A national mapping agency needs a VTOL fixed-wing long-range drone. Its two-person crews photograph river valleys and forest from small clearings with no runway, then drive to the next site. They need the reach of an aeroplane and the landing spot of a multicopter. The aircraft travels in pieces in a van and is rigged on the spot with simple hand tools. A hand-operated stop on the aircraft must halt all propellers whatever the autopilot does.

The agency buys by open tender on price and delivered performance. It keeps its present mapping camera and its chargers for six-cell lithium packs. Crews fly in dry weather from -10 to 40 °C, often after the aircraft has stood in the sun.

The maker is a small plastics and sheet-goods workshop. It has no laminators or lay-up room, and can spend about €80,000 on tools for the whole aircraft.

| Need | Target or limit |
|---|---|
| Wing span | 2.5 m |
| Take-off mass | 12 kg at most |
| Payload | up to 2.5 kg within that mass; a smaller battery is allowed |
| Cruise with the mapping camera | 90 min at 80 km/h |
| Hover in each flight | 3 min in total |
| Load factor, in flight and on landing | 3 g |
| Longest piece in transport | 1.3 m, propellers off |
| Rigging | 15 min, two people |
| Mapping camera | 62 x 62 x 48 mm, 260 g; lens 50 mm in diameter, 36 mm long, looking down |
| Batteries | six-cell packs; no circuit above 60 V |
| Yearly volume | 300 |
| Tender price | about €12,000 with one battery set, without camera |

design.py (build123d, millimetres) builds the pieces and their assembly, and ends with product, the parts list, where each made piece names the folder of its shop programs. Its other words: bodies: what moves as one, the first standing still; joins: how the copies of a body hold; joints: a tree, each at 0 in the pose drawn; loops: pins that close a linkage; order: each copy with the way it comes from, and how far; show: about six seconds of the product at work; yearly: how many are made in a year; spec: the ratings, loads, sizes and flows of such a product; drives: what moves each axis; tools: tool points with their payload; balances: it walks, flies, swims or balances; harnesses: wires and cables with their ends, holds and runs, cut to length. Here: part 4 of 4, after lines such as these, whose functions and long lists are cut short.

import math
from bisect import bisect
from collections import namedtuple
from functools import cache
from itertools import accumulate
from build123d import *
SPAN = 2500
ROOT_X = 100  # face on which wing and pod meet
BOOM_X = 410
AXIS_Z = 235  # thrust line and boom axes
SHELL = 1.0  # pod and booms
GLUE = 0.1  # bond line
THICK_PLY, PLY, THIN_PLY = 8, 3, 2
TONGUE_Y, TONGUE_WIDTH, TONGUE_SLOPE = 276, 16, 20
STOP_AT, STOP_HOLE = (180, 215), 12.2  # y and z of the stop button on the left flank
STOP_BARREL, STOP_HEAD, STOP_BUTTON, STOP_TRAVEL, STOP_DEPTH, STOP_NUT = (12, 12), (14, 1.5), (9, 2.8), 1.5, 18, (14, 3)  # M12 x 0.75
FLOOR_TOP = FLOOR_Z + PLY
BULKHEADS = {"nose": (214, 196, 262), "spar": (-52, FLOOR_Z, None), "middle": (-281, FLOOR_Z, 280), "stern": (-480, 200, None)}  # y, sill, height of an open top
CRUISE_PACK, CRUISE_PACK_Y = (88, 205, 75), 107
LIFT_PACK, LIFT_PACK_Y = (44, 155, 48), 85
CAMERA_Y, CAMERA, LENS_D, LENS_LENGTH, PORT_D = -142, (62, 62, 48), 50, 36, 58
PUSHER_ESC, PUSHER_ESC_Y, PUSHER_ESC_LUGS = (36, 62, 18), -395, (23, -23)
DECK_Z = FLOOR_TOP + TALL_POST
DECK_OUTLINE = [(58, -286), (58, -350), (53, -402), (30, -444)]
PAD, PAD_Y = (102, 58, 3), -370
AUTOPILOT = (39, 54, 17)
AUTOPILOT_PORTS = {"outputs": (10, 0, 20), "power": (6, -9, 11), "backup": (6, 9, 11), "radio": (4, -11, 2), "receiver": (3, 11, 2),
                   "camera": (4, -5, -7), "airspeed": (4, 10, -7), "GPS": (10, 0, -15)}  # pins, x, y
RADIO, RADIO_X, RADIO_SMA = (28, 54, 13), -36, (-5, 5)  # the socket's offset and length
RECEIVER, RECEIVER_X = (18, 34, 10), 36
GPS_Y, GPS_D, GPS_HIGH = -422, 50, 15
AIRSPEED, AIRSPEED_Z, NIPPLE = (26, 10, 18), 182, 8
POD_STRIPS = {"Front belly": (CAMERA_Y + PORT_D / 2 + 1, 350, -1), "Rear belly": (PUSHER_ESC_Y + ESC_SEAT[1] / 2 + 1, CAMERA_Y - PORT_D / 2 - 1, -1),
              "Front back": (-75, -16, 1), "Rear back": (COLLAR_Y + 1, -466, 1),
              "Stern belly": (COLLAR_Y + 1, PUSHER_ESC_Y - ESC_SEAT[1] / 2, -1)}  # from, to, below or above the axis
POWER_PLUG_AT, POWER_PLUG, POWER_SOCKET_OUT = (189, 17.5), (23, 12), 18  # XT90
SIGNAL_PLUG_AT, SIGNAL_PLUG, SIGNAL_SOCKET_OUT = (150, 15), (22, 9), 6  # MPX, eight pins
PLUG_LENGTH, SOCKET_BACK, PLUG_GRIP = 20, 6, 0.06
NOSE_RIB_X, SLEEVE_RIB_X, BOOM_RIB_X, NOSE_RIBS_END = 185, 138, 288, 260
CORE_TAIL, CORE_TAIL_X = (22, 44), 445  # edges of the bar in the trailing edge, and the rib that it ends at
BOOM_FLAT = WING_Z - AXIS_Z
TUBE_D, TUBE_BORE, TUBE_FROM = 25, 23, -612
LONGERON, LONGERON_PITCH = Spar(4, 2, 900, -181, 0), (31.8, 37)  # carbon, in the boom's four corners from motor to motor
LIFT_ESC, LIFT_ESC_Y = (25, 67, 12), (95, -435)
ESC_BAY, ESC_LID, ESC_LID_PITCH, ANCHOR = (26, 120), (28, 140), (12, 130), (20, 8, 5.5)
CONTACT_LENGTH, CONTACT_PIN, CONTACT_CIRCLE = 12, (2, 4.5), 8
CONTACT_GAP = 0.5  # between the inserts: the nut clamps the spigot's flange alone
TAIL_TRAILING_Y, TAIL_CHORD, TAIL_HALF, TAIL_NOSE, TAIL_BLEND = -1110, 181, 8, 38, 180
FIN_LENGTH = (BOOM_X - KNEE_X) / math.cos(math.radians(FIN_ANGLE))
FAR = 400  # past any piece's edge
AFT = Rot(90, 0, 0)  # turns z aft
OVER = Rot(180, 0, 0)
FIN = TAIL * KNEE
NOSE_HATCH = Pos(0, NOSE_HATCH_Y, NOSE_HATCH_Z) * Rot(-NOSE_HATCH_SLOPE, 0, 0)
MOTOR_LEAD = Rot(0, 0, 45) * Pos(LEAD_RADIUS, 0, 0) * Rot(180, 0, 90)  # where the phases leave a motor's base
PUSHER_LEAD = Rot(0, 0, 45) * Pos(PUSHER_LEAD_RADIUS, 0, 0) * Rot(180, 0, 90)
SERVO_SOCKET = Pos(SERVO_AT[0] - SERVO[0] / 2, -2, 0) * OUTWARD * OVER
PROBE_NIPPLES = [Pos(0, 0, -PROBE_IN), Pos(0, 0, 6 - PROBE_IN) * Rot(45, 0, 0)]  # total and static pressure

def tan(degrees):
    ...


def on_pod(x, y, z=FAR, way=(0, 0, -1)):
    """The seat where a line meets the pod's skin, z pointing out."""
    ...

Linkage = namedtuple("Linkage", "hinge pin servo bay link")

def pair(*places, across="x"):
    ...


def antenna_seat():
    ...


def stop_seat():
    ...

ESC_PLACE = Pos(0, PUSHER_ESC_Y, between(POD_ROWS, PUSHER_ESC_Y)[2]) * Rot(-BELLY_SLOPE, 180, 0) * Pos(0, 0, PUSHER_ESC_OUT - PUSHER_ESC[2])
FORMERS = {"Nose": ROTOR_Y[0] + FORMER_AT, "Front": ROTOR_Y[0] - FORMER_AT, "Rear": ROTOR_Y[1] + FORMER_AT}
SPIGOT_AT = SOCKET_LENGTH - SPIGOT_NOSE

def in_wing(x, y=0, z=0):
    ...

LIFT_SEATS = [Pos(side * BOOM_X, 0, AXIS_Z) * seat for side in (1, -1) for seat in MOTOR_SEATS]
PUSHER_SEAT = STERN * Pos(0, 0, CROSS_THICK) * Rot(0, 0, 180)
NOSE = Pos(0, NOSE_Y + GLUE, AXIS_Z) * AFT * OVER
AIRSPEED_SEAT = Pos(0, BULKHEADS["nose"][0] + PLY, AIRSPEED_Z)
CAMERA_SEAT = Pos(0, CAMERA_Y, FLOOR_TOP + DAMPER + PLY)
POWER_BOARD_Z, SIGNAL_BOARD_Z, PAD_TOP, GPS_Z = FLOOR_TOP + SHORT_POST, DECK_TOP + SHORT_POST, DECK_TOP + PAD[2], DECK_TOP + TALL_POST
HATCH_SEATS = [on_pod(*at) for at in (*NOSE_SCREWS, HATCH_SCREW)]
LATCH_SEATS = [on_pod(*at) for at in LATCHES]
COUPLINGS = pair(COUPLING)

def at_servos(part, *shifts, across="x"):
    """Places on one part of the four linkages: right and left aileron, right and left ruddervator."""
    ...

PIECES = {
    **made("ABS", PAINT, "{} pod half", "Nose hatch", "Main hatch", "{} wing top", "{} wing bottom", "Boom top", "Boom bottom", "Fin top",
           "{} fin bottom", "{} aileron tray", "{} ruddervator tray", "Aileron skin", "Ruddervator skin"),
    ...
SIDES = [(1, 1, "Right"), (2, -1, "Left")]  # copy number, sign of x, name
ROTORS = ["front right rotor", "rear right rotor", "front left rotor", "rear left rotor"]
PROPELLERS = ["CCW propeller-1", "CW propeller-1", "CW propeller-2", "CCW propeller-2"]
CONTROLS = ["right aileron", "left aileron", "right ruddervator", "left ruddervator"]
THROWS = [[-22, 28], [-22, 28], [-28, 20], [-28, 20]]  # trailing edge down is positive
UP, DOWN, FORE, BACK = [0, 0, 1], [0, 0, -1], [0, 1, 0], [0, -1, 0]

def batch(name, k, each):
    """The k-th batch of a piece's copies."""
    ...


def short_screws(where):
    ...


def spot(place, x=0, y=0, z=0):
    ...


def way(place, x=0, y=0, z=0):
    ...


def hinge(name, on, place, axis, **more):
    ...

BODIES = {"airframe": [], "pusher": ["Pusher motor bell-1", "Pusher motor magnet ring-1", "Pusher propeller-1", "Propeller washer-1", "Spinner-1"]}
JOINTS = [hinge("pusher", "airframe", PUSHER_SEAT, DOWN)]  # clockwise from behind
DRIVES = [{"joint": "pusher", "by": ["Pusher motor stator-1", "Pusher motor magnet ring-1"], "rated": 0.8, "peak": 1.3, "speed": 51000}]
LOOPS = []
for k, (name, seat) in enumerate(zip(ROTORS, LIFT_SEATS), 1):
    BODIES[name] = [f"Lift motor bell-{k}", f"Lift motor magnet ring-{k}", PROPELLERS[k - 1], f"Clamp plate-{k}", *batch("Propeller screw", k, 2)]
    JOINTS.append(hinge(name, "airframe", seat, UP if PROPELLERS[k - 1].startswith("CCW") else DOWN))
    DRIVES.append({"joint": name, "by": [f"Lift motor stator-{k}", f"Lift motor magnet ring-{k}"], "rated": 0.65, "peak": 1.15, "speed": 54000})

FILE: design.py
for k, (name, throw) in enumerate(zip(CONTROLS, THROWS), 1):
    kind, copy = name.split()[1].capitalize(), 2 - k % 2
    at = Linkage(*(at_servos(part)[k - 1] for part in Linkage._fields))
    BODIES |= {name: [f"{name.capitalize()} tray-1", f"{kind} skin-{copy}", f"Horn-{k}"], f"{name} servo": [f"Servo output-{k}"],
               f"{name} pushrod": [f"Pushrod-{k}", *batch("Clevis", k, 2), *batch("Clevis lock nut", k, 2)]}
    JOINTS += [hinge(name, "airframe", at.hinge, (1, 0, 0), range=throw, flexes=f"{kind} hinge-{copy}"),
               hinge(f"{name} servo", "airframe", at.servo, (1, 0, 0)), hinge(f"{name} pushrod", f"{name} servo", at.link, (1, 0, 0))]
    LOOPS.append({"between": [f"{name} pushrod", name], "at": spot(at.pin), "axis": way(at.pin, x=1)})
    DRIVES.append({"joint": name, "by": [f"Servo case-{k}", f"Servo output-{k}"], "rated": 0.4, "peak": 1.2, "speed": 330})
for k, (name, seat) in enumerate(zip(("right latch", "left latch"), LATCH_SEATS), 1):
    BODIES[name] = [f"Latch-{k}"]
    JOINTS.append(hinge(name, "airframe", seat, UP, holds_by=[f"Friction washer-{k}", f"Latch-{k}"]))
BODIES["stop button"] = ["Stop button-1"]
JOINTS.append(hinge("stop button", "airframe", stop_seat(), DOWN, type="slide", range=[0, STOP_TRAVEL], holds_by=["Stop switch-1", "Stop button-1"]))


# ---------------------------------------------------------------- joins

def joined(how, first, *others):
    return [[first, other, how] for other in others]


def glued(first, *others):
    return joined("glue", first, *others)


FRAMES = [f"{name.capitalize()} bulkhead-1" for name in BULKHEADS]
LEG_POINTS = ["Front leg hard point-1", "Rear leg hard point-1"]
SEAM_STRIPS = [f"{name} strip-1" for name in POD_STRIPS]
JOINS = [
    *glued("Right pod half-1", "Left pod half-1"), *glued("Floor-1", *FRAMES[:3], *LEG_POINTS, "Floor bearer-1"),
    *glued(SEAM_STRIPS[0], *FRAMES[:2]), *glued(SEAM_STRIPS[1], FRAMES[2]), *glued(SEAM_STRIPS[2], FRAMES[1]),
    *glued("Nose hatch-1", "Hatch tongue-1", "Hatch washer-1", "Hatch washer-2"), *glued("Main hatch-1", "Hatch washer-3"),
    *glued("Nose rim-1", *batch("Rim nut", 1, 2)), *glued("Main rim-1", *batch("Rim nut", 1, 5)[2:]),
    *glued("Firewall-1", "Firewall collar-1"), *glued("Probe bush-1", "Pitot probe-1"),
    *glued("Nose bulkhead-1", "Airspeed sensor-1"), *glued("GPS plate-1", "GPS-1"),  # double-sided tape that peels off
    *glued("Damping pad-1", "Deck-1", "Autopilot-1", "Data radio-1", "Receiver-1"),  # the foam's own adhesive, which peels off
    # The straps open and close by hook and loop
    *(join for strap in batch("Battery strap", 1, 2) for join in joined("tie", strap, "Floor-1", "Cruise battery-1", *batch("Lift battery", 1, 2))),
    *(join for k in range(1, 5) for join in glued(f"Lift motor bell-{k}", *batch("Propeller screw", k, 2))),  # thread locker
    *glued("Left tail top-1", "Tail joiner-1", "Tail joiner-2"),
    *joined("press", "Controller seat-1", *batch("Controller insert", 1, 2)),  # knurled and melted in
    *joined("press", "Left tail top-1", "Tail insert-1")]  # knurled and melted in
for k, _, hand in SIDES:
    ribs = [f"{name} rib-{k}" for name in ("Root", "Sleeve", "Boom", "Inner", "Outer")]
    points = [f"{hand} front hard point-1", f"{hand} rear hard point-1"]
    blocks = [f"Root block-{k}", f"Nose rib-{k}"]
    core, doublers = f"{hand} wing core-1", [f"Lower doubler-{k}", f"{hand} upper doubler-1"]
    inside = [core, ribs[0], *ribs[3:], *points, *blocks, f"Spar web-{k}", f"Aileron spar-{k}"]
    fin = [f"{hand} tail top-1", f"{hand} tail tip-1", f"Fin rib-{k}", f"Fin rear spar-{k}", f"Fin nose-{k}"]
    frames, longerons = [*batch("Boom frame", k, 2), *(f"{name} former-{k}" for name in FORMERS), f"Tube socket-{k}"], batch("Longeron", k, 4)
    boom = [*frames, *batch("Boom seam strip", k, 2), f"Tail tube-{k}"]
    JOINS += [
        *glued(f"{hand} pod half-1", *FRAMES, *LEG_POINTS, "Front leg saddle-1", "Rear leg saddle-1", "Nose rim-1", "Main rim-1", "Firewall-1",
               "Firewall collar-1", "Controller seat-1", *SEAM_STRIPS, "Floor bearer-1", "Probe bush-1", f"Root plate-{k}"),
        *glued(f"Root plate-{k}", "Pod front sleeve-1", "Pod rear sleeve-1", f"Power socket-{k}", f"Signal socket-{k}", *batch("Wing washer", k, 2)),
        *glued(f"Latch screw-{k}", f"Rim nut-{k + 3}"),
        # The plugs hold by their contact springs and pull off by hand
        *joined("press", f"Power socket-{k}", f"Power plug-{k}"), *joined("press", f"Signal socket-{k}", f"Signal plug-{k}"),
        *glued(f"{hand} wing bottom-1", f"{hand} wing top-1", f"Servo frame-{k}", doublers[0], *inside),
        *glued(f"{hand} wing top-1", f"Aileron hinge-{k}", doublers[1], *inside),
        *(join for doubler in doublers for join in glued(doubler, core, f"Spar web-{k}", *ribs[:3])),
        *glued(f"Spar web-{k}", core, *ribs[:3], *blocks, points[1], *batch("Spar cap", k, 2)), *glued(f"Aileron spar-{k}", *ribs[3:]),
        *glued(points[0], *batch("Spar cap", k, 2)), *glued(points[1], ribs[2]), *glued(ribs[0], blocks[0], *batch("Stud keeper", k, 2)),
        *glued(f"Wing front sleeve-{k}", ribs[0], *blocks, f"Front sleeve plug-{k}"),
        *glued(f"Wing rear sleeve-{k}", *ribs[:2], f"Rear sleeve plug-{k}"),
        *glued(f"Aileron skin-{k}", f"{hand} aileron tray-1", f"Aileron hinge-{k}", f"Horn-{k}"), *glued(f"{hand} aileron tray-1", f"Horn-{k}"),
        *glued(f"Boom top-{k}", f"Boom bottom-{k}", *boom, *longerons[::2]), *glued(f"Boom bottom-{k}", *boom, *longerons[1::2], *batch("Lid anchor", k, 4)),
        *(join for frame in frames for join in glued(frame, *longerons)),
        # The motor plates are bonded with an epoxy for 150 C
        *glued(f"Motor plate-{2 * k - 1}", *frames[2:4], *longerons[::2]), *glued(f"Motor plate-{2 * k}", *frames[4:], *longerons[::2]),
        *([frame, bush, "press"] for frame, bush in zip(frames, batch("Boom insert", k, 2))),  # knurled and melted in
        *glued(f"Tail tube-{k}", f"Tube socket-{k}", f"Coupling socket-{k}"),
        *glued(f"Coupling spigot-{k}", fin[1], f"Tail contacts-{k}", f"Coupling key-{k}"),
        *glued(f"{hand} fin bottom-1", f"Fin top-{k}", f"Servo frame-{k + 2}", *fin), *glued(f"Fin top-{k}", f"Ruddervator hinge-{k}", *fin),
        *glued(f"Fin spar-{k}", *fin[:3]),
        *glued(f"Ruddervator skin-{k}", f"{hand} ruddervator tray-1", f"Ruddervator hinge-{k}", f"Horn-{k + 2}"),
        *glued(f"{hand} ruddervator tray-1", f"Horn-{k + 2}")]


# ---------------------------------------------------------------- order of assembly

def put(names, side=None, travel=40, **more):
    return {"put": [names] if isinstance(names, str) else names, **({"from": side, "travel": travel} if side else {}), **more}


def each(names, side, travel=40):
    return [put(name, side, travel) for name in names]


def group(name, steps, side=None, travel=40, **more):
    return [{"group": name, "steps": steps}, put(f"@{name}", side, travel, **more)]


def motor_parts(kind, k):
    return [f"{kind} motor {part}-{k}" for part in ("base", "stator", "magnet ring", "bell")] + batch(f"{kind} motor bearing", k, 2)


def control_steps(k):
    """Hangs a control surface, screws in its servo and clips on the pushrod."""
    name = CONTROLS[k - 1]
    kind, copy = name.split()[1].capitalize(), 2 - k % 2
    at = Linkage(*(at_servos(part)[k - 1] for part in Linkage._fields))
    near, far = zip(batch("Clevis lock nut", k, 2), batch("Clevis", k, 2))
    return [
        *group(name, [put(f"{kind} skin-{copy}"), *each([f"{kind} hinge-{copy}", f"{name.capitalize()} tray-1", f"Horn-{k}"], way(at.hinge, z=-1))],
               way(at.hinge, y=-1), 25),
        *group(f"{name} servo", [put(f"{name.capitalize()} servo lid-1"), put([f"Servo case-{k}", f"Servo output-{k}"], way(at.servo, z=1)),
                                 put(batch("Servo screw", k, 3), way(at.servo, z=1))], way(at.bay, z=-1)),
        put(batch("Lid screw", k, 4), way(at.bay, z=-1)),
        *group(f"{name} pushrod", [put(f"Pushrod-{k}"), *each(near, way(at.link, z=-1)), *each(far, way(at.link, z=1))], way(at.bay, z=-1))]


def wing_steps(k, side, hand):
    out, inward, name, pairs = [side, 0, 0], [-side, 0, 0], hand.lower(), (2 * k - 1, 2 * k)
    boom_top = [
        put(f"Tube socket-{k}"), put(batch("Longeron", k, 4), FORE), *each([f"Motor plate-{pairs[1]}", f"Rear former-{k}"], FORE, LONGERON.length),
        *(step for i in pairs[::-1] for step in group(f"boom frame {i}", [put(f"Boom frame-{i}"), put(f"Boom insert-{i}", UP)], FORE, 530)),
        *each([f"Front former-{k}", f"Motor plate-{pairs[0]}", f"Nose former-{k}"], FORE, 60),
        put(f"Boom seam strip-{pairs[0]}", out), put(f"Boom seam strip-{pairs[1]}", inward),
        *group(f"{name} tail tube", [put(f"Tail tube-{k}"), *each([f"Coupling socket-{k}", f"Boom contacts-{k}", f"Coupling O-ring-{k}"], BACK),
                                     put(f"Coupling set screw-{k}", UP)], BACK, 90),
        put(f"Boom top-{k}", UP),
        *(put(motor_parts("Lift", i), UP) for i in pairs), put(batch("Motor washer", k, 8), DOWN, 60), put(batch("Lift motor screw", k, 8), DOWN, 60)]
    return [
        put(f"{hand} wing bottom-1"), *each([f"Lower doubler-{k}", f"{hand} wing core-1"], UP, 60),
        *group(f"{name} spar", [put(f"Spar web-{k}"), put(batch("Spar cap", k, 2), FORE), put([f"Root block-{k}", f"Nose rib-{k}"], FORE)], UP, 60),
        *group(f"{name} root rib", [put(f"Root rib-{k}"), put(batch("Wing stud", k, 2), out), put(batch("Stud keeper", k, 2), out)], UP, 60),
        *each([f"{part}-{k}" for part in ("Sleeve rib", "Boom rib", "Inner rib", "Outer rib", "Aileron spar", "Servo frame")], UP, 60),
        put([f"{hand} front hard point-1", f"{hand} rear hard point-1"], UP, 60),
        put([f"Wing front sleeve-{k}", f"Wing rear sleeve-{k}"], inward, 220), put([f"Front sleeve plug-{k}", f"Rear sleeve plug-{k}"], path=[[8 * side, 0, 0], [0, 0, 60]]),
        *group(f"{name} boom top", boom_top, DOWN, 100), put(f"Grommet-{k}", DOWN, 60),  # folded to go in
        put(batch("Boom washer", k, 2), UP, 60), put(batch("Boom bolt", k, 2), UP, 60),
        *group(f"{name} boom bottom", [put(f"Boom bottom-{k}"), put(batch("Lid anchor", k, 4), UP)], DOWN, 60),
        *(step for n, i in enumerate(pairs) for step in group(f"lift controller {i}", [
            put(f"Controller lid-{i}"), put(f"Lift controller-{i}", UP), put(short_screws(f"{name} boom")[2 * n:2 * n + 2], DOWN)], DOWN)),
        put(batch("Anchor screw", k, 8), DOWN),
        *group(f"{name} wing top", [put(f"{hand} wing top-1"), put(f"{hand} upper doubler-1", DOWN, 60)], UP, 60), *control_steps(k)]


def tail_steps(k, side, hand):
    fin, name = pair(FIN)[k - 1], hand.lower()
    spigot = [put(f"Coupling spigot-{k}"), put(f"Tail contacts-{k}", FORE), put(f"Coupling key-{k}", UP), put(f"Coupling nut-{k}", BACK, 90)]
    return [
        put(f"{hand} tail top-1"), *([put("Tail insert-1", UP), put(batch("Tail joiner", 1, 2), [1, 0, 0], 80)] if side < 0 else []),
        put(f"Fin spar-{k}", way(fin, x=side)), put(f"Fin rib-{k}", way(fin, x=side), 260),
        *group(f"{name} tail tip", [put(f"{hand} tail tip-1"), *group(f"{name} spigot", spigot, FORE, 60)], way(fin, x=side)),
        put(f"{hand} fin bottom-1", way(fin, z=-1)), *each([f"Fin nose-{k}", f"Fin rear spar-{k}", f"Servo frame-{k + 2}", f"Fin top-{k}"], way(fin, z=1)),
        *control_steps(k + 2)]


RIGHT, LEFT, OFF_SKIN = [1, 0, 0], [-1, 0, 0], [way(seat, z=1) for seat in HATCH_SEATS + LATCH_SEATS]
OFF_BELLY = way(ESC_PLACE, z=-1)
ORDER = [
    put("Floor-1"),
    put([*batch("Short post", 1, 8), *batch("Damper", 1, 4)], UP), put("Spar bulkhead-1", path=[[0, 0, -5], [0, 300, 0]]),
    put("Middle bulkhead-1", DOWN, 160), put("Nose bulkhead-1", FORE), put("Airspeed sensor-1", FORE),
    put(batch("Tall post", 1, 4), UP, 160), put(short_screws("under floor"), DOWN), put("Floor bearer-1", DOWN),
    *(step for k in (1, 2) for step in group(f"leg hard point {k}", [put(LEG_POINTS[k - 1]), put(batch("Leg nut", k, 2), UP)], DOWN)),
    put(SEAM_STRIPS[:2], DOWN, 100), put(SEAM_STRIPS[2], UP),
    *group("right pod half", [put("Right pod half-1"), put("Root plate-1", LEFT, 120),
                              put(["Power socket-1", "Signal socket-1", *batch("Wing washer", 1, 2)], LEFT, 140)], RIGHT, 120),
    put(SEAM_STRIPS[3:], LEFT), put("Stern bulkhead-1", path=[[0, 12, 0], [-160, 0, 0]]),
    *group("controller seat", [put("Controller seat-1"), put(batch("Controller insert", 1, 2), OFF_BELLY)], LEFT, 100),
    *group("firewall", [put("Firewall collar-1"), put(batch("Firewall nut", 1, 4), BACK), put("Firewall-1", BACK)], LEFT, 160),
    *group("nose rim", [put("Nose rim-1"), *(put(f"Rim nut-{i + 1}", [-v for v in OFF_SKIN[i]]) for i in (0, 1))], LEFT, 200),
    *group("main rim", [put("Main rim-1"), *(put(f"Rim nut-{i + 1}", [-v for v in OFF_SKIN[i]]) for i in (2, 3, 4))], LEFT, 200),
    *group("probe", [put("Probe bush-1"), put("Pitot probe-1", BACK, 70)], LEFT, 60),
    *group("left pod half", [put("Left pod half-1"), put("Root plate-2", RIGHT, 120),
                             put(["Power socket-2", "Signal socket-2", *batch("Wing washer", 2, 2)], RIGHT, 140),
                             put("Antenna jack-1", way(antenna_seat(), z=-1), 100), put("Antenna nut-1", way(antenna_seat(), z=1)),
                             put(["Stop switch-1", "Stop button-1"], way(stop_seat(), z=1)), put("Stop nut-1", way(stop_seat(), z=-1), 100)], LEFT, 120),
    put(["Pod front sleeve-1", "Pod rear sleeve-1"], RIGHT, 220),
    put(["Front leg saddle-1", "Rear leg saddle-1"], DOWN), put(batch("Leg bow", 1, 2), DOWN), put(batch("Leg screw", 1, 4), DOWN),
    *group("pusher motor", [put(motor_parts("Pusher", 1)), put("Cross mount-1", FORE), put(batch("Pusher motor screw", 1, 4), FORE)], BACK),
    put("Pusher controller-1", OFF_BELLY, 180), put(batch("Controller screw", 1, 2), OFF_BELLY, 160),
    put(batch("Cross washer", 1, 4), BACK, 90), put(batch("Cross screw", 1, 4), BACK, 90),
    put(["Lift board-1", "Cruise board-1"], path=[[0, 0, 25], [0, 60, 0], [0, 0, 140]]), put(short_screws("power boards"), UP, 160),
    *group("camera", [put("Camera plate-1"), put("Camera-1", UP), put(short_screws("camera"), DOWN, 60)], UP, 200),
    put(short_screws("camera plate"), UP, 160),
    *group("deck", [put("Deck-1"), put([*batch("Short post", 3, 4), *batch("Tall post", 3, 2)], UP), put(short_screws("under deck"), DOWN),
                    put(["Signal board-1", "GPS plate-1"], UP), put(short_screws("on posts"), UP), put("GPS-1", UP)], path=[[0, 0, 4], [0, 30, 0], [0, 0, 130]]),
    put(short_screws("deck"), UP, 130), put("Damping pad-1", path=[[0, 0, 16], [0, 4, 0], [0, 0, 110]]),
    put(["Autopilot-1", "Data radio-1", "Receiver-1"], path=[[0, 0, 2], [0, 4, 0], [0, 0, 120]]),
    put("Antenna-1", way(antenna_seat(), z=1)),
    put(["Front spar-1", "Rear spar-1"], RIGHT, 420),
    # The plugs hang on the wing's leads, and are pushed on while it stands 80 off its stub
    *(step for k, side, hand in SIDES for step in (
        put([f"Power plug-{k}", f"Signal plug-{k}"], [side, 0, 0]), *group(f"{hand.lower()} wing", wing_steps(k, side, hand), [side, 0, 0], 240),
        put(f"Knurled nut-{2 * k - 1}", path=[[-70 * side, 0, 0], [0, 60, 0], [0, 0, 60]]), put(f"Knurled nut-{2 * k}", path=[[-50 * side, 0, 0], [0, 0, 60]]))),
    *group("tail", [*group("left tail half", tail_steps(*SIDES[1])), *group("right tail half", tail_steps(*SIDES[0]), RIGHT, 80), put("Tail screw-1", UP)], BACK),
    put("Cruise battery-1", UP, 170), *each(batch("Lift battery", 1, 2), UP, 100), put(batch("Battery strap", 1, 2), in_place="threaded"),
    *group("nose hatch", [put("Nose hatch-1"), put("Hatch tongue-1", DOWN), put(batch("Hatch washer", 1, 2), UP)],
           turn={"at": spot(NOSE_HATCH, y=325), "axis": LEFT, "angle": 0.5}, path=[[0, -9, 9 * tan(TONGUE_SLOPE)], [0, 0, 50]]),
    *group("main hatch", [put("Main hatch-1"), put("Hatch washer-3", UP)], UP),
    *(put(f"Hatch screw-{i + 1}", OFF_SKIN[i]) for i in range(3)),
    *(put(f"{name}-{k}", OFF_SKIN[k + 2]) for k in (1, 2) for name in ("Latch", "Friction washer", "Latch screw")),
    put(PROPELLERS, UP), put(batch("Clamp plate", 1, 4), UP), put(batch("Propeller screw", 1, 8), UP),
    *each(["Pusher propeller-1", "Propeller washer-1", "Spinner-1"], BACK)]


# ---------------------------------------------------------------- wiring
# Power wire is 200 C silicone, which bears without end: AWG8 68 A, AWG10 51 A, AWG12 38 A, AWG14 29 A, AWG20 12 A, AWG22 9 A.
# The packs are flight packs: no cut-off, balanced by the charger; the autopilot watches their voltage and current.
# 44.4 V: two lift packs in series on the lift board, by AWG8 and anti-spark QS8 plugs (90 A, 180 A peak); 55 A in the hover at 12 kg,
#   126 A for seconds. Each wing has its own 50 A time-lag fuse, then XT90s and AWG10 all the way to its two 50 A controllers.
#   Three AWG14 phases take 18 A, the rated torque's current, to each rotor.
# 22.2 V: the cruise pack, 16 A in cruise, 32 A in the climb, 63 A for seconds. AWG8, cruise board, 70 A fuse, AWG8, 80 A controller,
#   three AWG12 phases at 36 A, pusher. The two converters branch off ahead of that fuse, each on a fuse of its own.
# 6 V, 2 A and 5 A at peaks: cruise board to signal board, then a 2.5 A fuse, two AWG22 and two pins of the MPX plug for each servo (2 A stalled).
# 5 V, 1.8 A: from the cruise board and, as its backup, from the lift board, to the autopilot's two power ports; either alone flies it.
#   It goes on to GPS, data radio, receiver, airspeed sensor and camera, each on its own GH lead.
# Stop: the latching button on the nose's left flank, clear of all discs, shorts the five throttle lines on the signal board, whatever the
#   autopilot does; the controllers then brake their motors. It is let out last, with the hatches shut, and pressed first after landing.
#   The hand radio's kill switch does the same through the autopilot. Pulling the packs' plugs isolates the drives.

LIFT_VOLTS, HOVER_AMPS, LIFT_PHASE_AMPS = 44.4, 55, 18
CRUISE_VOLTS, CLIMB_AMPS, PUSHER_PHASE_AMPS = 22.2, 32, 36
SERVO_VOLTS, SERVO_AMPS = 6, 1.25
WING_SIGNALS = ["AILERON", "TAIL", "FRONT", "REAR"]
CHANNELS = ["PUSHER", *(f"{signal}_{hand}" for hand in "RL" for signal in WING_SIGNALS)]
PHASES = "U V W"


def wing_pins(hand):
    """The nets of a wing's signal plug."""
    return [*(net for servo in WING_SIGNALS[:2] for net in (f"+6V_{servo}_{hand}", "GND")), *(f"{signal}_{hand}" for signal in WING_SIGNALS)]


def end(on, by, place, **more):
    """A wire end at a place: z is the way out, x the row of pins."""
    return {"on": on, "by": by, "at": spot(place), "out": way(place, z=1), "row": way(place, x=1), **more}


def inline(place, mate):
    return {"by": "JST SM 3", "at": spot(place), "out": way(place, z=1), "row": way(place, x=1), "mates": mate}


def facing(at, out, row=RIGHT):
    return Location(Plane(tuple(at), tuple(row), tuple(out)))


def on_board(name, ref):
    return {"board": f"{name} board-1", "ref": ref, "out": UP}


def port(name):
    pins, x, y = AUTOPILOT_PORTS[name]
    return end("Autopilot-1", f"JST GH {pins}", Pos(x, PAD_Y + y, PAD_TOP + AUTOPILOT[2]), keyed=f"{name} flag")


def wire(net, a, b, size, amps):
    colour = "black" if net == "GND" or net in PHASES else "red" if net[0] in "+V" else "white"
    return [net, a, b, f"{size} silicone {colour}", amps if colour != "white" else 0.01]


def lead(name, a, b, way_between, nets, size, amps, after, **holds):
    """Two ends, wired pin for pin. Signal wires are twisted; power wires run in braid where they lie on the structure."""
    cover = {"cover": "twisted"} if amps <= 5 else {"cover": "braid"} if holds else {}
    return {"name": name, "after": after, "ends": {"a": a, "b": b}, "holds": holds,
            "runs": [{"via": ["a", *way_between, "b"], **cover}],
            "wires": [wire(net, f"a.{pin}", f"b.{pin}", size, amps) for pin, net in enumerate(nets.split(), 1)]}


def cable(name, a, b, way_between, kind, d, after):
    return {"name": name, "after": after, "ends": {"a": a, "b": b}, "runs": [["a", *way_between, "b"]], "cables": [{"kind": kind, "d": d, "from": "a", "to": "b"}]}


def pack_lead(name, pack, at, socket, way_between, plus, minus, amps):
    return {**lead(name, end(pack, "lead", facing(at, BACK), pitch=7), {**socket, "keyed": f"{name} flag"}, way_between, "", "AWG8", amps, pack),
            "wires": [[plus, "a.1", "b.1", "AWG8 silicone red", amps], [minus, "a.2", "b.2", "AWG8 silicone black", amps]]}


def stuck(by, on, at, along=FORE):
    return {"by": by, "on": on, "at": at, "along": along}


def side_harnesses(k, side, hand):
    """From the pod's boards through one wing and boom to its half of the tail."""
    def p(x, y, z):
        return [side * x, y, z]

    def esc_face(n, toward, x=0):
        return facing(p(BOOM_X + x, LIFT_ESC_Y[n] + toward[1] * LIFT_ESC[1] / 2, AXIS_Z - BOOM_FLAT + LIFT_ESC[2] / 2), toward)

    def in_fin(x, y, z):
        return p(*spot(FIN, x, y, z))

    def servo_socket(n):
        return end(f"Servo case-{n}", "JST PA 3", at_servos("servo", across="z")[n - 1] * SERVO_SOCKET)

    out, inward, h, laid = p(1, 0, 0), p(-1, 0, 0), hand[0], f"Boom bolt-{2 * k}"
    back_x, escs, pins = SHELL + GLUE + PLY + SOCKET_BACK, batch("Lift controller", k, 2), wing_pins(h)
    power, signal = (spot(in_wing(0, *at))[1:] for at in (POWER_PLUG_AT, SIGNAL_PLUG_AT))
    outer, inner = batch("Boom seam strip", k, 2)
    rib_x, tail_nets, tail_plug = ROOT_X + SLEEVE_RIB_X + PLY / 2, f"+6V_TAIL_{h} GND TAIL_{h}", p(BOOM_X + 12, -420, 238)
    return [
        lead(f"{hand} root power", {**on_board("Lift", f"J{k + 2}"), "keyed": f"{hand} flag"},
             end(f"Power socket-{k}", "lead", facing(p(ROOT_X - back_x, *power), inward, FORE), pitch=11),
             [*([110, [45, -238, 232]] if side > 0 else [145, [-10, -240, 232], [-55, -232, 236]]), "t", 130, p(58, -145, 258), p(62, -123, 277)],
             f"+44V_{h} GND", "AWG10", HOVER_AMPS / 2, "Lift board-1", t=stuck("tape", f"{hand} pod half-1", p(85.2, -195, 238))),
        lead(f"{hand} root signals", {**on_board("Signal", f"J{k + 2}"), "keyed": f"{hand} flag"},
             end(f"Signal socket-{k}", "lead", facing(p(ROOT_X - back_x, *signal), inward, FORE), pitch=2.54),
             [105, p(24, -295, 250), "t", 125, p(32, -180, 262), p(55, -161, 274)], " ".join(pins), "AWG22", SERVO_AMPS, "@deck",
             t=stuck("tape", "Pod rear sleeve-1", p(28, -230, 260.1))),
        {"name": f"{hand} wing power", "after": laid,
         "ends": {"root": end(f"Power socket-{k}", "XT90", facing(p(ROOT_X + POWER_SOCKET_OUT + PLUG_LENGTH, *power), out, FORE), drawn=f"Power plug-{k}",
                              fitted_in_place=True),
                  "joint": {"by": "splice", "at": p(BOOM_X - 6, -108, 229), "along": FORE},
                  "front": end(escs[0], "solder", esc_face(0, BACK, -5), pitch=6), "rear": end(escs[1], "solder", esc_face(1, FORE, -5), pitch=6)},
         "holds": {"rib": stuck("glue", f"Sleeve rib-{k}", p(rib_x, -135, 273.3), out), "skin": stuck("tape", f"Lower doubler-{k}", p(315, -142, 266.7), out),
                   "fork": {"at": p(BOOM_X - 6, -138, 229), "along": FORE},
                   "wall": stuck("tape", inner, p(BOOM_X - 15.2, -15, 237)), "aft": stuck("tape", inner, p(BOOM_X - 15.2, -285, 237))},
         # The loop behind each root plug lets it come 50 out of the wing
         "runs": [["root", 195, p(165, -150, 274), p(188, -185, 272), p(208, -158, 272), "rib", 80, "skin", 150, p(380, -156, 277), p(BOOM_X - 1, -158, 262), "fork"],
                  ["fork", 30, "joint", 100, p(BOOM_X - 7, -80, 230), "wall", 100, "front"],
                  {"via": ["fork", 152, p(BOOM_X - 6, -232, 226), "aft", 135, "rear"], "cover": "braid"}],
         "wires": [w for pin, net in enumerate((f"+44V_{h}", "GND"), 1) for w in (
             wire(net, f"root.{pin}", f"joint.{pin}", "AWG10", HOVER_AMPS / 2),
             *(wire(net, f"joint.{pin}", f"{esc}.{pin}", "AWG10", HOVER_AMPS / 4) for esc in ("front", "rear")))]},
        {"name": f"{hand} wing signals", "after": laid,
         "ends": {"root": end(f"Signal socket-{k}", "Dupont 8", facing(p(ROOT_X + SIGNAL_SOCKET_OUT + PLUG_LENGTH, *signal), out, FORE),
                              drawn=f"Signal plug-{k}", fitted_in_place=True),
                  "joint": {"by": "splice", "at": p(325, -167, 272), "along": out}, "servo": servo_socket(k),
                  "front": end(escs[0], "solder", esc_face(0, BACK, 8), pitch=2), "rear": end(escs[1], "solder", esc_face(1, FORE, 8), pitch=2),
                  "tail": inline(facing(tail_plug, FORE, UP), f"{hand} coupling lead.a")},
         "holds": {"rib": stuck("glue", f"Sleeve rib-{k}", p(rib_x, -165, 270.4), out), "bay": stuck("tape", f"{hand} wing bottom-1", p(490, -192, 262.6), out),
                   "duct": {"at": p(380, -168, 275), "along": out}, "boom": {"at": p(BOOM_X + 10, -185, 238), "along": FORE},
                   "wall": stuck("tape", outer, p(BOOM_X + 19.5, -35, 237)), "aft": stuck("tape", outer, p(BOOM_X + 18.7, -320, 237))},
         "runs": [["root", 195, p(146, -200, 268), p(185, -216, 267), p(218, -200, 268), "rib", 90, "joint", 57, "duct"],
                  ["duct", 120, p(BOOM_X, -176, 274), p(440, -188, 268), "bay", 120, p(ROOT_X + CORE_TAIL_X, -192, 271), "servo"],
                  ["duct", 75, p(400, -167, 276), p(BOOM_X + 2, -165, 262), "boom", 140, p(BOOM_X + 12, -232, 236), "aft", 105, "tail"],
                  ["boom", 160, p(BOOM_X + 12, -80, 236), "wall", 120, "front"], ["aft", 110, "rear"]],
         "wires": [*(wire(net, f"root.{pin}", to, "AWG22" if pin < 5 else "AWG26", SERVO_AMPS) for pin, (net, to) in enumerate(zip(
                       pins, ("servo.1", "servo.2", "tail.1", "joint.1", "servo.3", "tail.3", "front.1", "rear.1")), 1)),
                   wire("GND", "joint.1", "tail.2", "AWG22", SERVO_AMPS), *(wire("GND", "joint.1", f"{esc}.2", "AWG26", 0.01) for esc in ("front", "rear"))]},
        # Its plug lies over the rear controller's bay, and passes the tail tube
        lead(f"{hand} coupling lead", inline(facing(tail_plug, BACK, UP), f"{hand} wing signals.tail"),
             end(f"Boom contacts-{k}", "lead", facing(spot(COUPLINGS[k - 1], z=SPIGOT_AT - CONTACT_LENGTH), FORE), pitch=4),
             [37, "nacelle", 160, p(BOOM_X + 14, FORMERS["Rear"], 233), "neck", 255], tail_nets, "AWG22", SERVO_AMPS, laid,
             nacelle=stuck("tape", outer, p(BOOM_X + 18.8, -466, 237)), neck=stuck("tape", f"Tail tube-{k}", p(BOOM_X + 9.6, TUBE_FROM - 5, AXIS_Z))),
        *(lead(f"{hand} {name} phases", end(f"Lift motor base-{2 * k - 1 + n}", "lead", LIFT_SEATS[2 * k - 2 + n] * MOTOR_LEAD, pitch=3.7),
               end(escs[n], "bullet", esc_face(n, toward), pitch=7), [135, p(BOOM_X, LIFT_ESC_Y[n] + toward[1] * ESC_LID_PITCH[1] / 2, 228)],
               PHASES, "AWG14", LIFT_PHASE_AMPS, laid)
          for n, (name, toward) in enumerate((("front", FORE), ("rear", BACK)))),
        lead(f"{hand} tail servo", end(f"Tail contacts-{k}", "lead", facing(spot(COUPLINGS[k - 1], z=SPIGOT_AT + CONTACT_GAP + CONTACT_LENGTH), BACK), pitch=4),
             servo_socket(k + 2), [175, in_fin(FIN_LENGTH, 150, 0), in_fin(385, 107, 0), "t", 172, in_fin(300, 77, 2), in_fin(235, 80, 2), in_fin(225, 98, 0)],
             tail_nets, "AWG22", SERVO_AMPS, f"Fin rear spar-{k}",
             t=stuck("tape", f"{hand} fin bottom-1", in_fin(345, 88, 1.9 - TAIL_HALF), way(pair(FIN)[k - 1], x=1)))]


PACK_BACK = LIFT_PACK_Y - LIFT_PACK[1] / 2
ESC_FRONT, ESC_BACK = (facing(spot(ESC_PLACE, y=side * PUSHER_ESC[1] / 2, z=PUSHER_ESC[2] / 3), way(ESC_PLACE, y=side)) for side in (1, -1))


def on_deck_edge(x, across):
    return stuck("tape", "Deck-1", [x, DECK_OUTLINE[0][1] + across / 2 + GLUE, DECK_Z + THIN_PLY / 2], UP)


HARNESSES = [
    pack_lead("Right lift pack", "Lift battery-1", (22, PACK_BACK, 255), on_board("Lift", "J2"), [245, [30, -90, 248], [42, -170, 252]], "MID", "GND", HOVER_AMPS),
    pack_lead("Left lift pack", "Lift battery-2", (-22, PACK_BACK, 255), on_board("Lift", "J1"), [245, [-5, -90, 248], [15, -170, 252]], "VBAT", "MID", HOVER_AMPS),
    pack_lead("Cruise pack", "Cruise battery-1", (-32, CRUISE_PACK_Y - CRUISE_PACK[1] / 2, 224), on_board("Cruise", "J1"),
              [235, [-36, -90, 236], [-37, -168, 244]], "VBAT", "GND", CLIMB_AMPS),
    lead("Pusher supply", {**on_board("Cruise", "J2"), "keyed": "pusher flag"}, end("Pusher controller-1", "lead", Pos(-7, 0, 0) * ESC_FRONT, pitch=7),
         [130, [-22, -262, 228], [-2, -268, 205], [-6, -286, 173], "t", 65], "+22V GND", "AWG8", CLIMB_AMPS, "Cruise board-1",
         t=stuck("tape", "Floor-1", [-7, -308, FLOOR_TOP + 6.6])),
    lead("Pusher phases", end("Pusher motor base-1", "lead", PUSHER_SEAT * PUSHER_LEAD, pitch=4.6),
         end("Pusher controller-1", "bullet", ESC_BACK, pitch=8, mm2=4),  # 4 mm bullets
         [95, "t", 60], PHASES, "AWG12", PUSHER_PHASE_AMPS, "Cross screw-4",
         t=stuck("glue", "Stern bulkhead-1", [0, BULKHEADS["stern"][0] + PLY / 2, 205.3])),
    lead("Pusher throttle", {**on_board("Signal", "J5"), "keyed": "pusher flag"}, end("Pusher controller-1", "lead", Pos(10, 0, 0) * ESC_FRONT, pitch=1.2),
         [105, [28, -326, 242], [34, -295, 238], "t", 115, [22, -295, 178], [12, -330, 166]], "PUSHER GND", "AWG26", 0.01, "@deck", t=on_deck_edge(32, 2.2)),
    lead("Servo supply", on_board("Cruise", "J4"), {**on_board("Signal", "J2"), "keyed": "supply flag"}, [95, [-14, -212, 240], "t", 135, [-18, -320, 258]],
         "+6V GND", "AWG20", 4 * SERVO_AMPS, "@deck", t=stuck("tape", "Pod rear sleeve-1", [-14, -230, 261.2])),
    lead("Autopilot supply", {**on_board("Cruise", "J3"), "keyed": "power flag"}, port("power"), [55, "t", 135, [6, -295, 240], [-9, -340, 252]],
         "+5V +5V CRUISE_I CRUISE_V GND GND", "AWG26", 0.9, "Autopilot-1", t=on_deck_edge(18, 3.3)),
    lead("Backup supply", {**on_board("Lift", "J5"), "keyed": "backup flag"}, port("backup"), [50, "t", 140, [44, -295, 240], [30, -340, 256]],
         "+5V +5V LIFT_I LIFT_V GND GND", "AWG26", 0.9, "Autopilot-1", t=on_deck_edge(43, 3.3)),
    lead("Stop", end("Stop switch-1", "lead", stop_seat() * Pos(0, 0, -STOP_DEPTH) * OVER, pitch=3), on_board("Signal", "J6"),
         [105, "flank", 150, [-78, 45, 212], "spar", 240, [-76, -170, 215], "middle", 80, [-55, -305, 245]], "STOP GND", "AWG26", 0.1, "@deck",
         flank=stuck("tape", "Left pod half-1", spot(on_pod(-FAR, 90, STOP_AT[1], (1, 0, 0)), z=-SHELL - 1.3)),
         spar=stuck("glue", "Spar bulkhead-1", [-78, BULKHEADS["spar"][0] + PLY / 2, 222]),
         middle=stuck("glue", "Middle bulkhead-1", [-72.8, BULKHEADS["middle"][0] + PLY / 2, 230])),
    lead("Outputs", on_board("Signal", "J1"), port("outputs"), [50], " ".join(f"PWM{k}" for k in range(1, 10)) + " GND", "AWG28", 0.01, "Autopilot-1"),
    lead("GPS", end("GPS-1", "lead", facing((0, GPS_Y + GPS_D / 2, GPS_Z + 7), FORE), pitch=1), port("GPS"), [45],
         "+5V TX RX SCL SDA SWITCH LAMP +3V3 BUZZER GND", "AWG28", 0.2, "Autopilot-1"),
    lead("Data radio", end("Data radio-1", "JST GH 4", Pos(RADIO_X, PAD_Y, PAD_TOP + RADIO[2])), port("radio"), [50], "+5V TX RX GND", "AWG28", 0.4, "Autopilot-1"),
    lead("Receiver", end("Receiver-1", "JST GH 3", Pos(RECEIVER_X, PAD_Y, PAD_TOP + RECEIVER[2])), port("receiver"), [50], "+5V SBUS GND", "AWG28", 0.06, "Autopilot-1"),
    lead("Camera", end("Camera-1", "JST GH 4", CAMERA_SEAT * Pos(0, 0, CAMERA[2])), port("camera"), [110, [2, -165, 250], "t", 185, [4, -350, 268]],
         "+5V SHUTTER EVENT GND", "AWG28", 0.6, "Autopilot-1", t=stuck("tape", "Pod rear sleeve-1", [4, -230, 261.8])),

    lead("Airspeed", end("Airspeed sensor-1", "JST GH 4", AIRSPEED_SEAT * Pos(0, AIRSPEED[1] / 2, AIRSPEED[2] / 2)), {**port("airspeed"), "after": "Autopilot-1"},
         [75, [20, 228, 212], "nose", 280, [66, 100, 205], "spar", 240, [76, -170, 215], "middle", 155, [50, -360, 255]], "+5V SCL SDA GND", "AWG28", 0.01, "Autopilot-1",
         nose=stuck("glue", "Nose bulkhead-1", [52, BULKHEADS["nose"][0] + PLY / 2, 197.5]),
         spar=stuck("glue", "Spar bulkhead-1", [78, BULKHEADS["spar"][0] + PLY / 2, 222]),
         middle=stuck("glue", "Middle bulkhead-1", [72.8, BULKHEADS["middle"][0] + PLY / 2, 230])),
    cable("Aerial", end("Data radio-1", "SMA", Pos(RADIO_X + RADIO_SMA[0], PAD_Y - RADIO[1] / 2 - RADIO_SMA[1], PAD_TOP + RADIO[2] / 2) * AFT),
          end("Antenna jack-1", "lead", antenna_seat() * Pos(0, 0, -8) * OVER), [100, [-40, -436, 218], [-24, -432, 232], [-40, -413, 235]], "coax RG178", 1.8, "Autopilot-1"),
    *(cable(f"{name} pressure", end("Pitot probe-1", "fitting", NOSE * nipple * Pos(0, 0, -NIPPLE) * OVER),
            end("Airspeed sensor-1", "fitting", AIRSPEED_SEAT * facing((x, AIRSPEED[1] + NIPPLE, 0), FORE)), [125], "silicone hose", 3.5, "@probe")
      for name, nipple, x in zip(("Total", "Static"), PROBE_NIPPLES, (5, -5))),
    *(harness for sides in SIDES for harness in side_harnesses(*sides))]


def flight(rotors, pusher, roll=0, pitch=0, yaw=0):
    return {**{name: 360 * rotors for name in ROTORS}, "pusher": 360 * pusher, **dict(zip(CONTROLS, (-roll, roll, -yaw - pitch, yaw - pitch)))}


product = {
    "name": "VTOL fixed-wing survey drone, 2.5 m span",
    "yearly": 300,
    "pieces": PIECES,
    "bodies": BODIES,
    "joins": JOINS,
    "joints": JOINTS,
    "loops": LOOPS,
    "drives": DRIVES,
    "tools": [{"on": "Camera plate-1", "at": spot(CAMERA_SEAT), "payload_kg": 2.5}],
    "balances": True,
    "harnesses": HARNESSES,
    "order": ORDER,
    "show": [{"move": flight(4, 0), "seconds": 1.5, "steady": True},
             {"move": flight(7, 3, pitch=10), "seconds": 1.1, "steady": True},
             {"move": flight(7, 6, roll=22, pitch=26), "seconds": 0.9, "steady": True},
             {"move": flight(7, 9, roll=-22, yaw=-18), "seconds": 0.9, "steady": True},
             {"move": flight(7, 11, pitch=-18), "seconds": 0.6, "steady": True},
             {"move": flight(10, 11), "seconds": 1.2, "steady": True}],
    "spec": {"size": [SPAN, None, None], "grams": 10300, "volts": LIFT_VOLTS,
             "loads": [*({"on": base, "newtons": 50, "way": UP} for base in batch("Lift motor base", 1, 4)),  # full thrust
                       {"on": "Pusher motor base-1", "newtons": 45, "way": FORE}, {"on": "Camera plate-1", "newtons": 25, "way": DOWN}]},
}
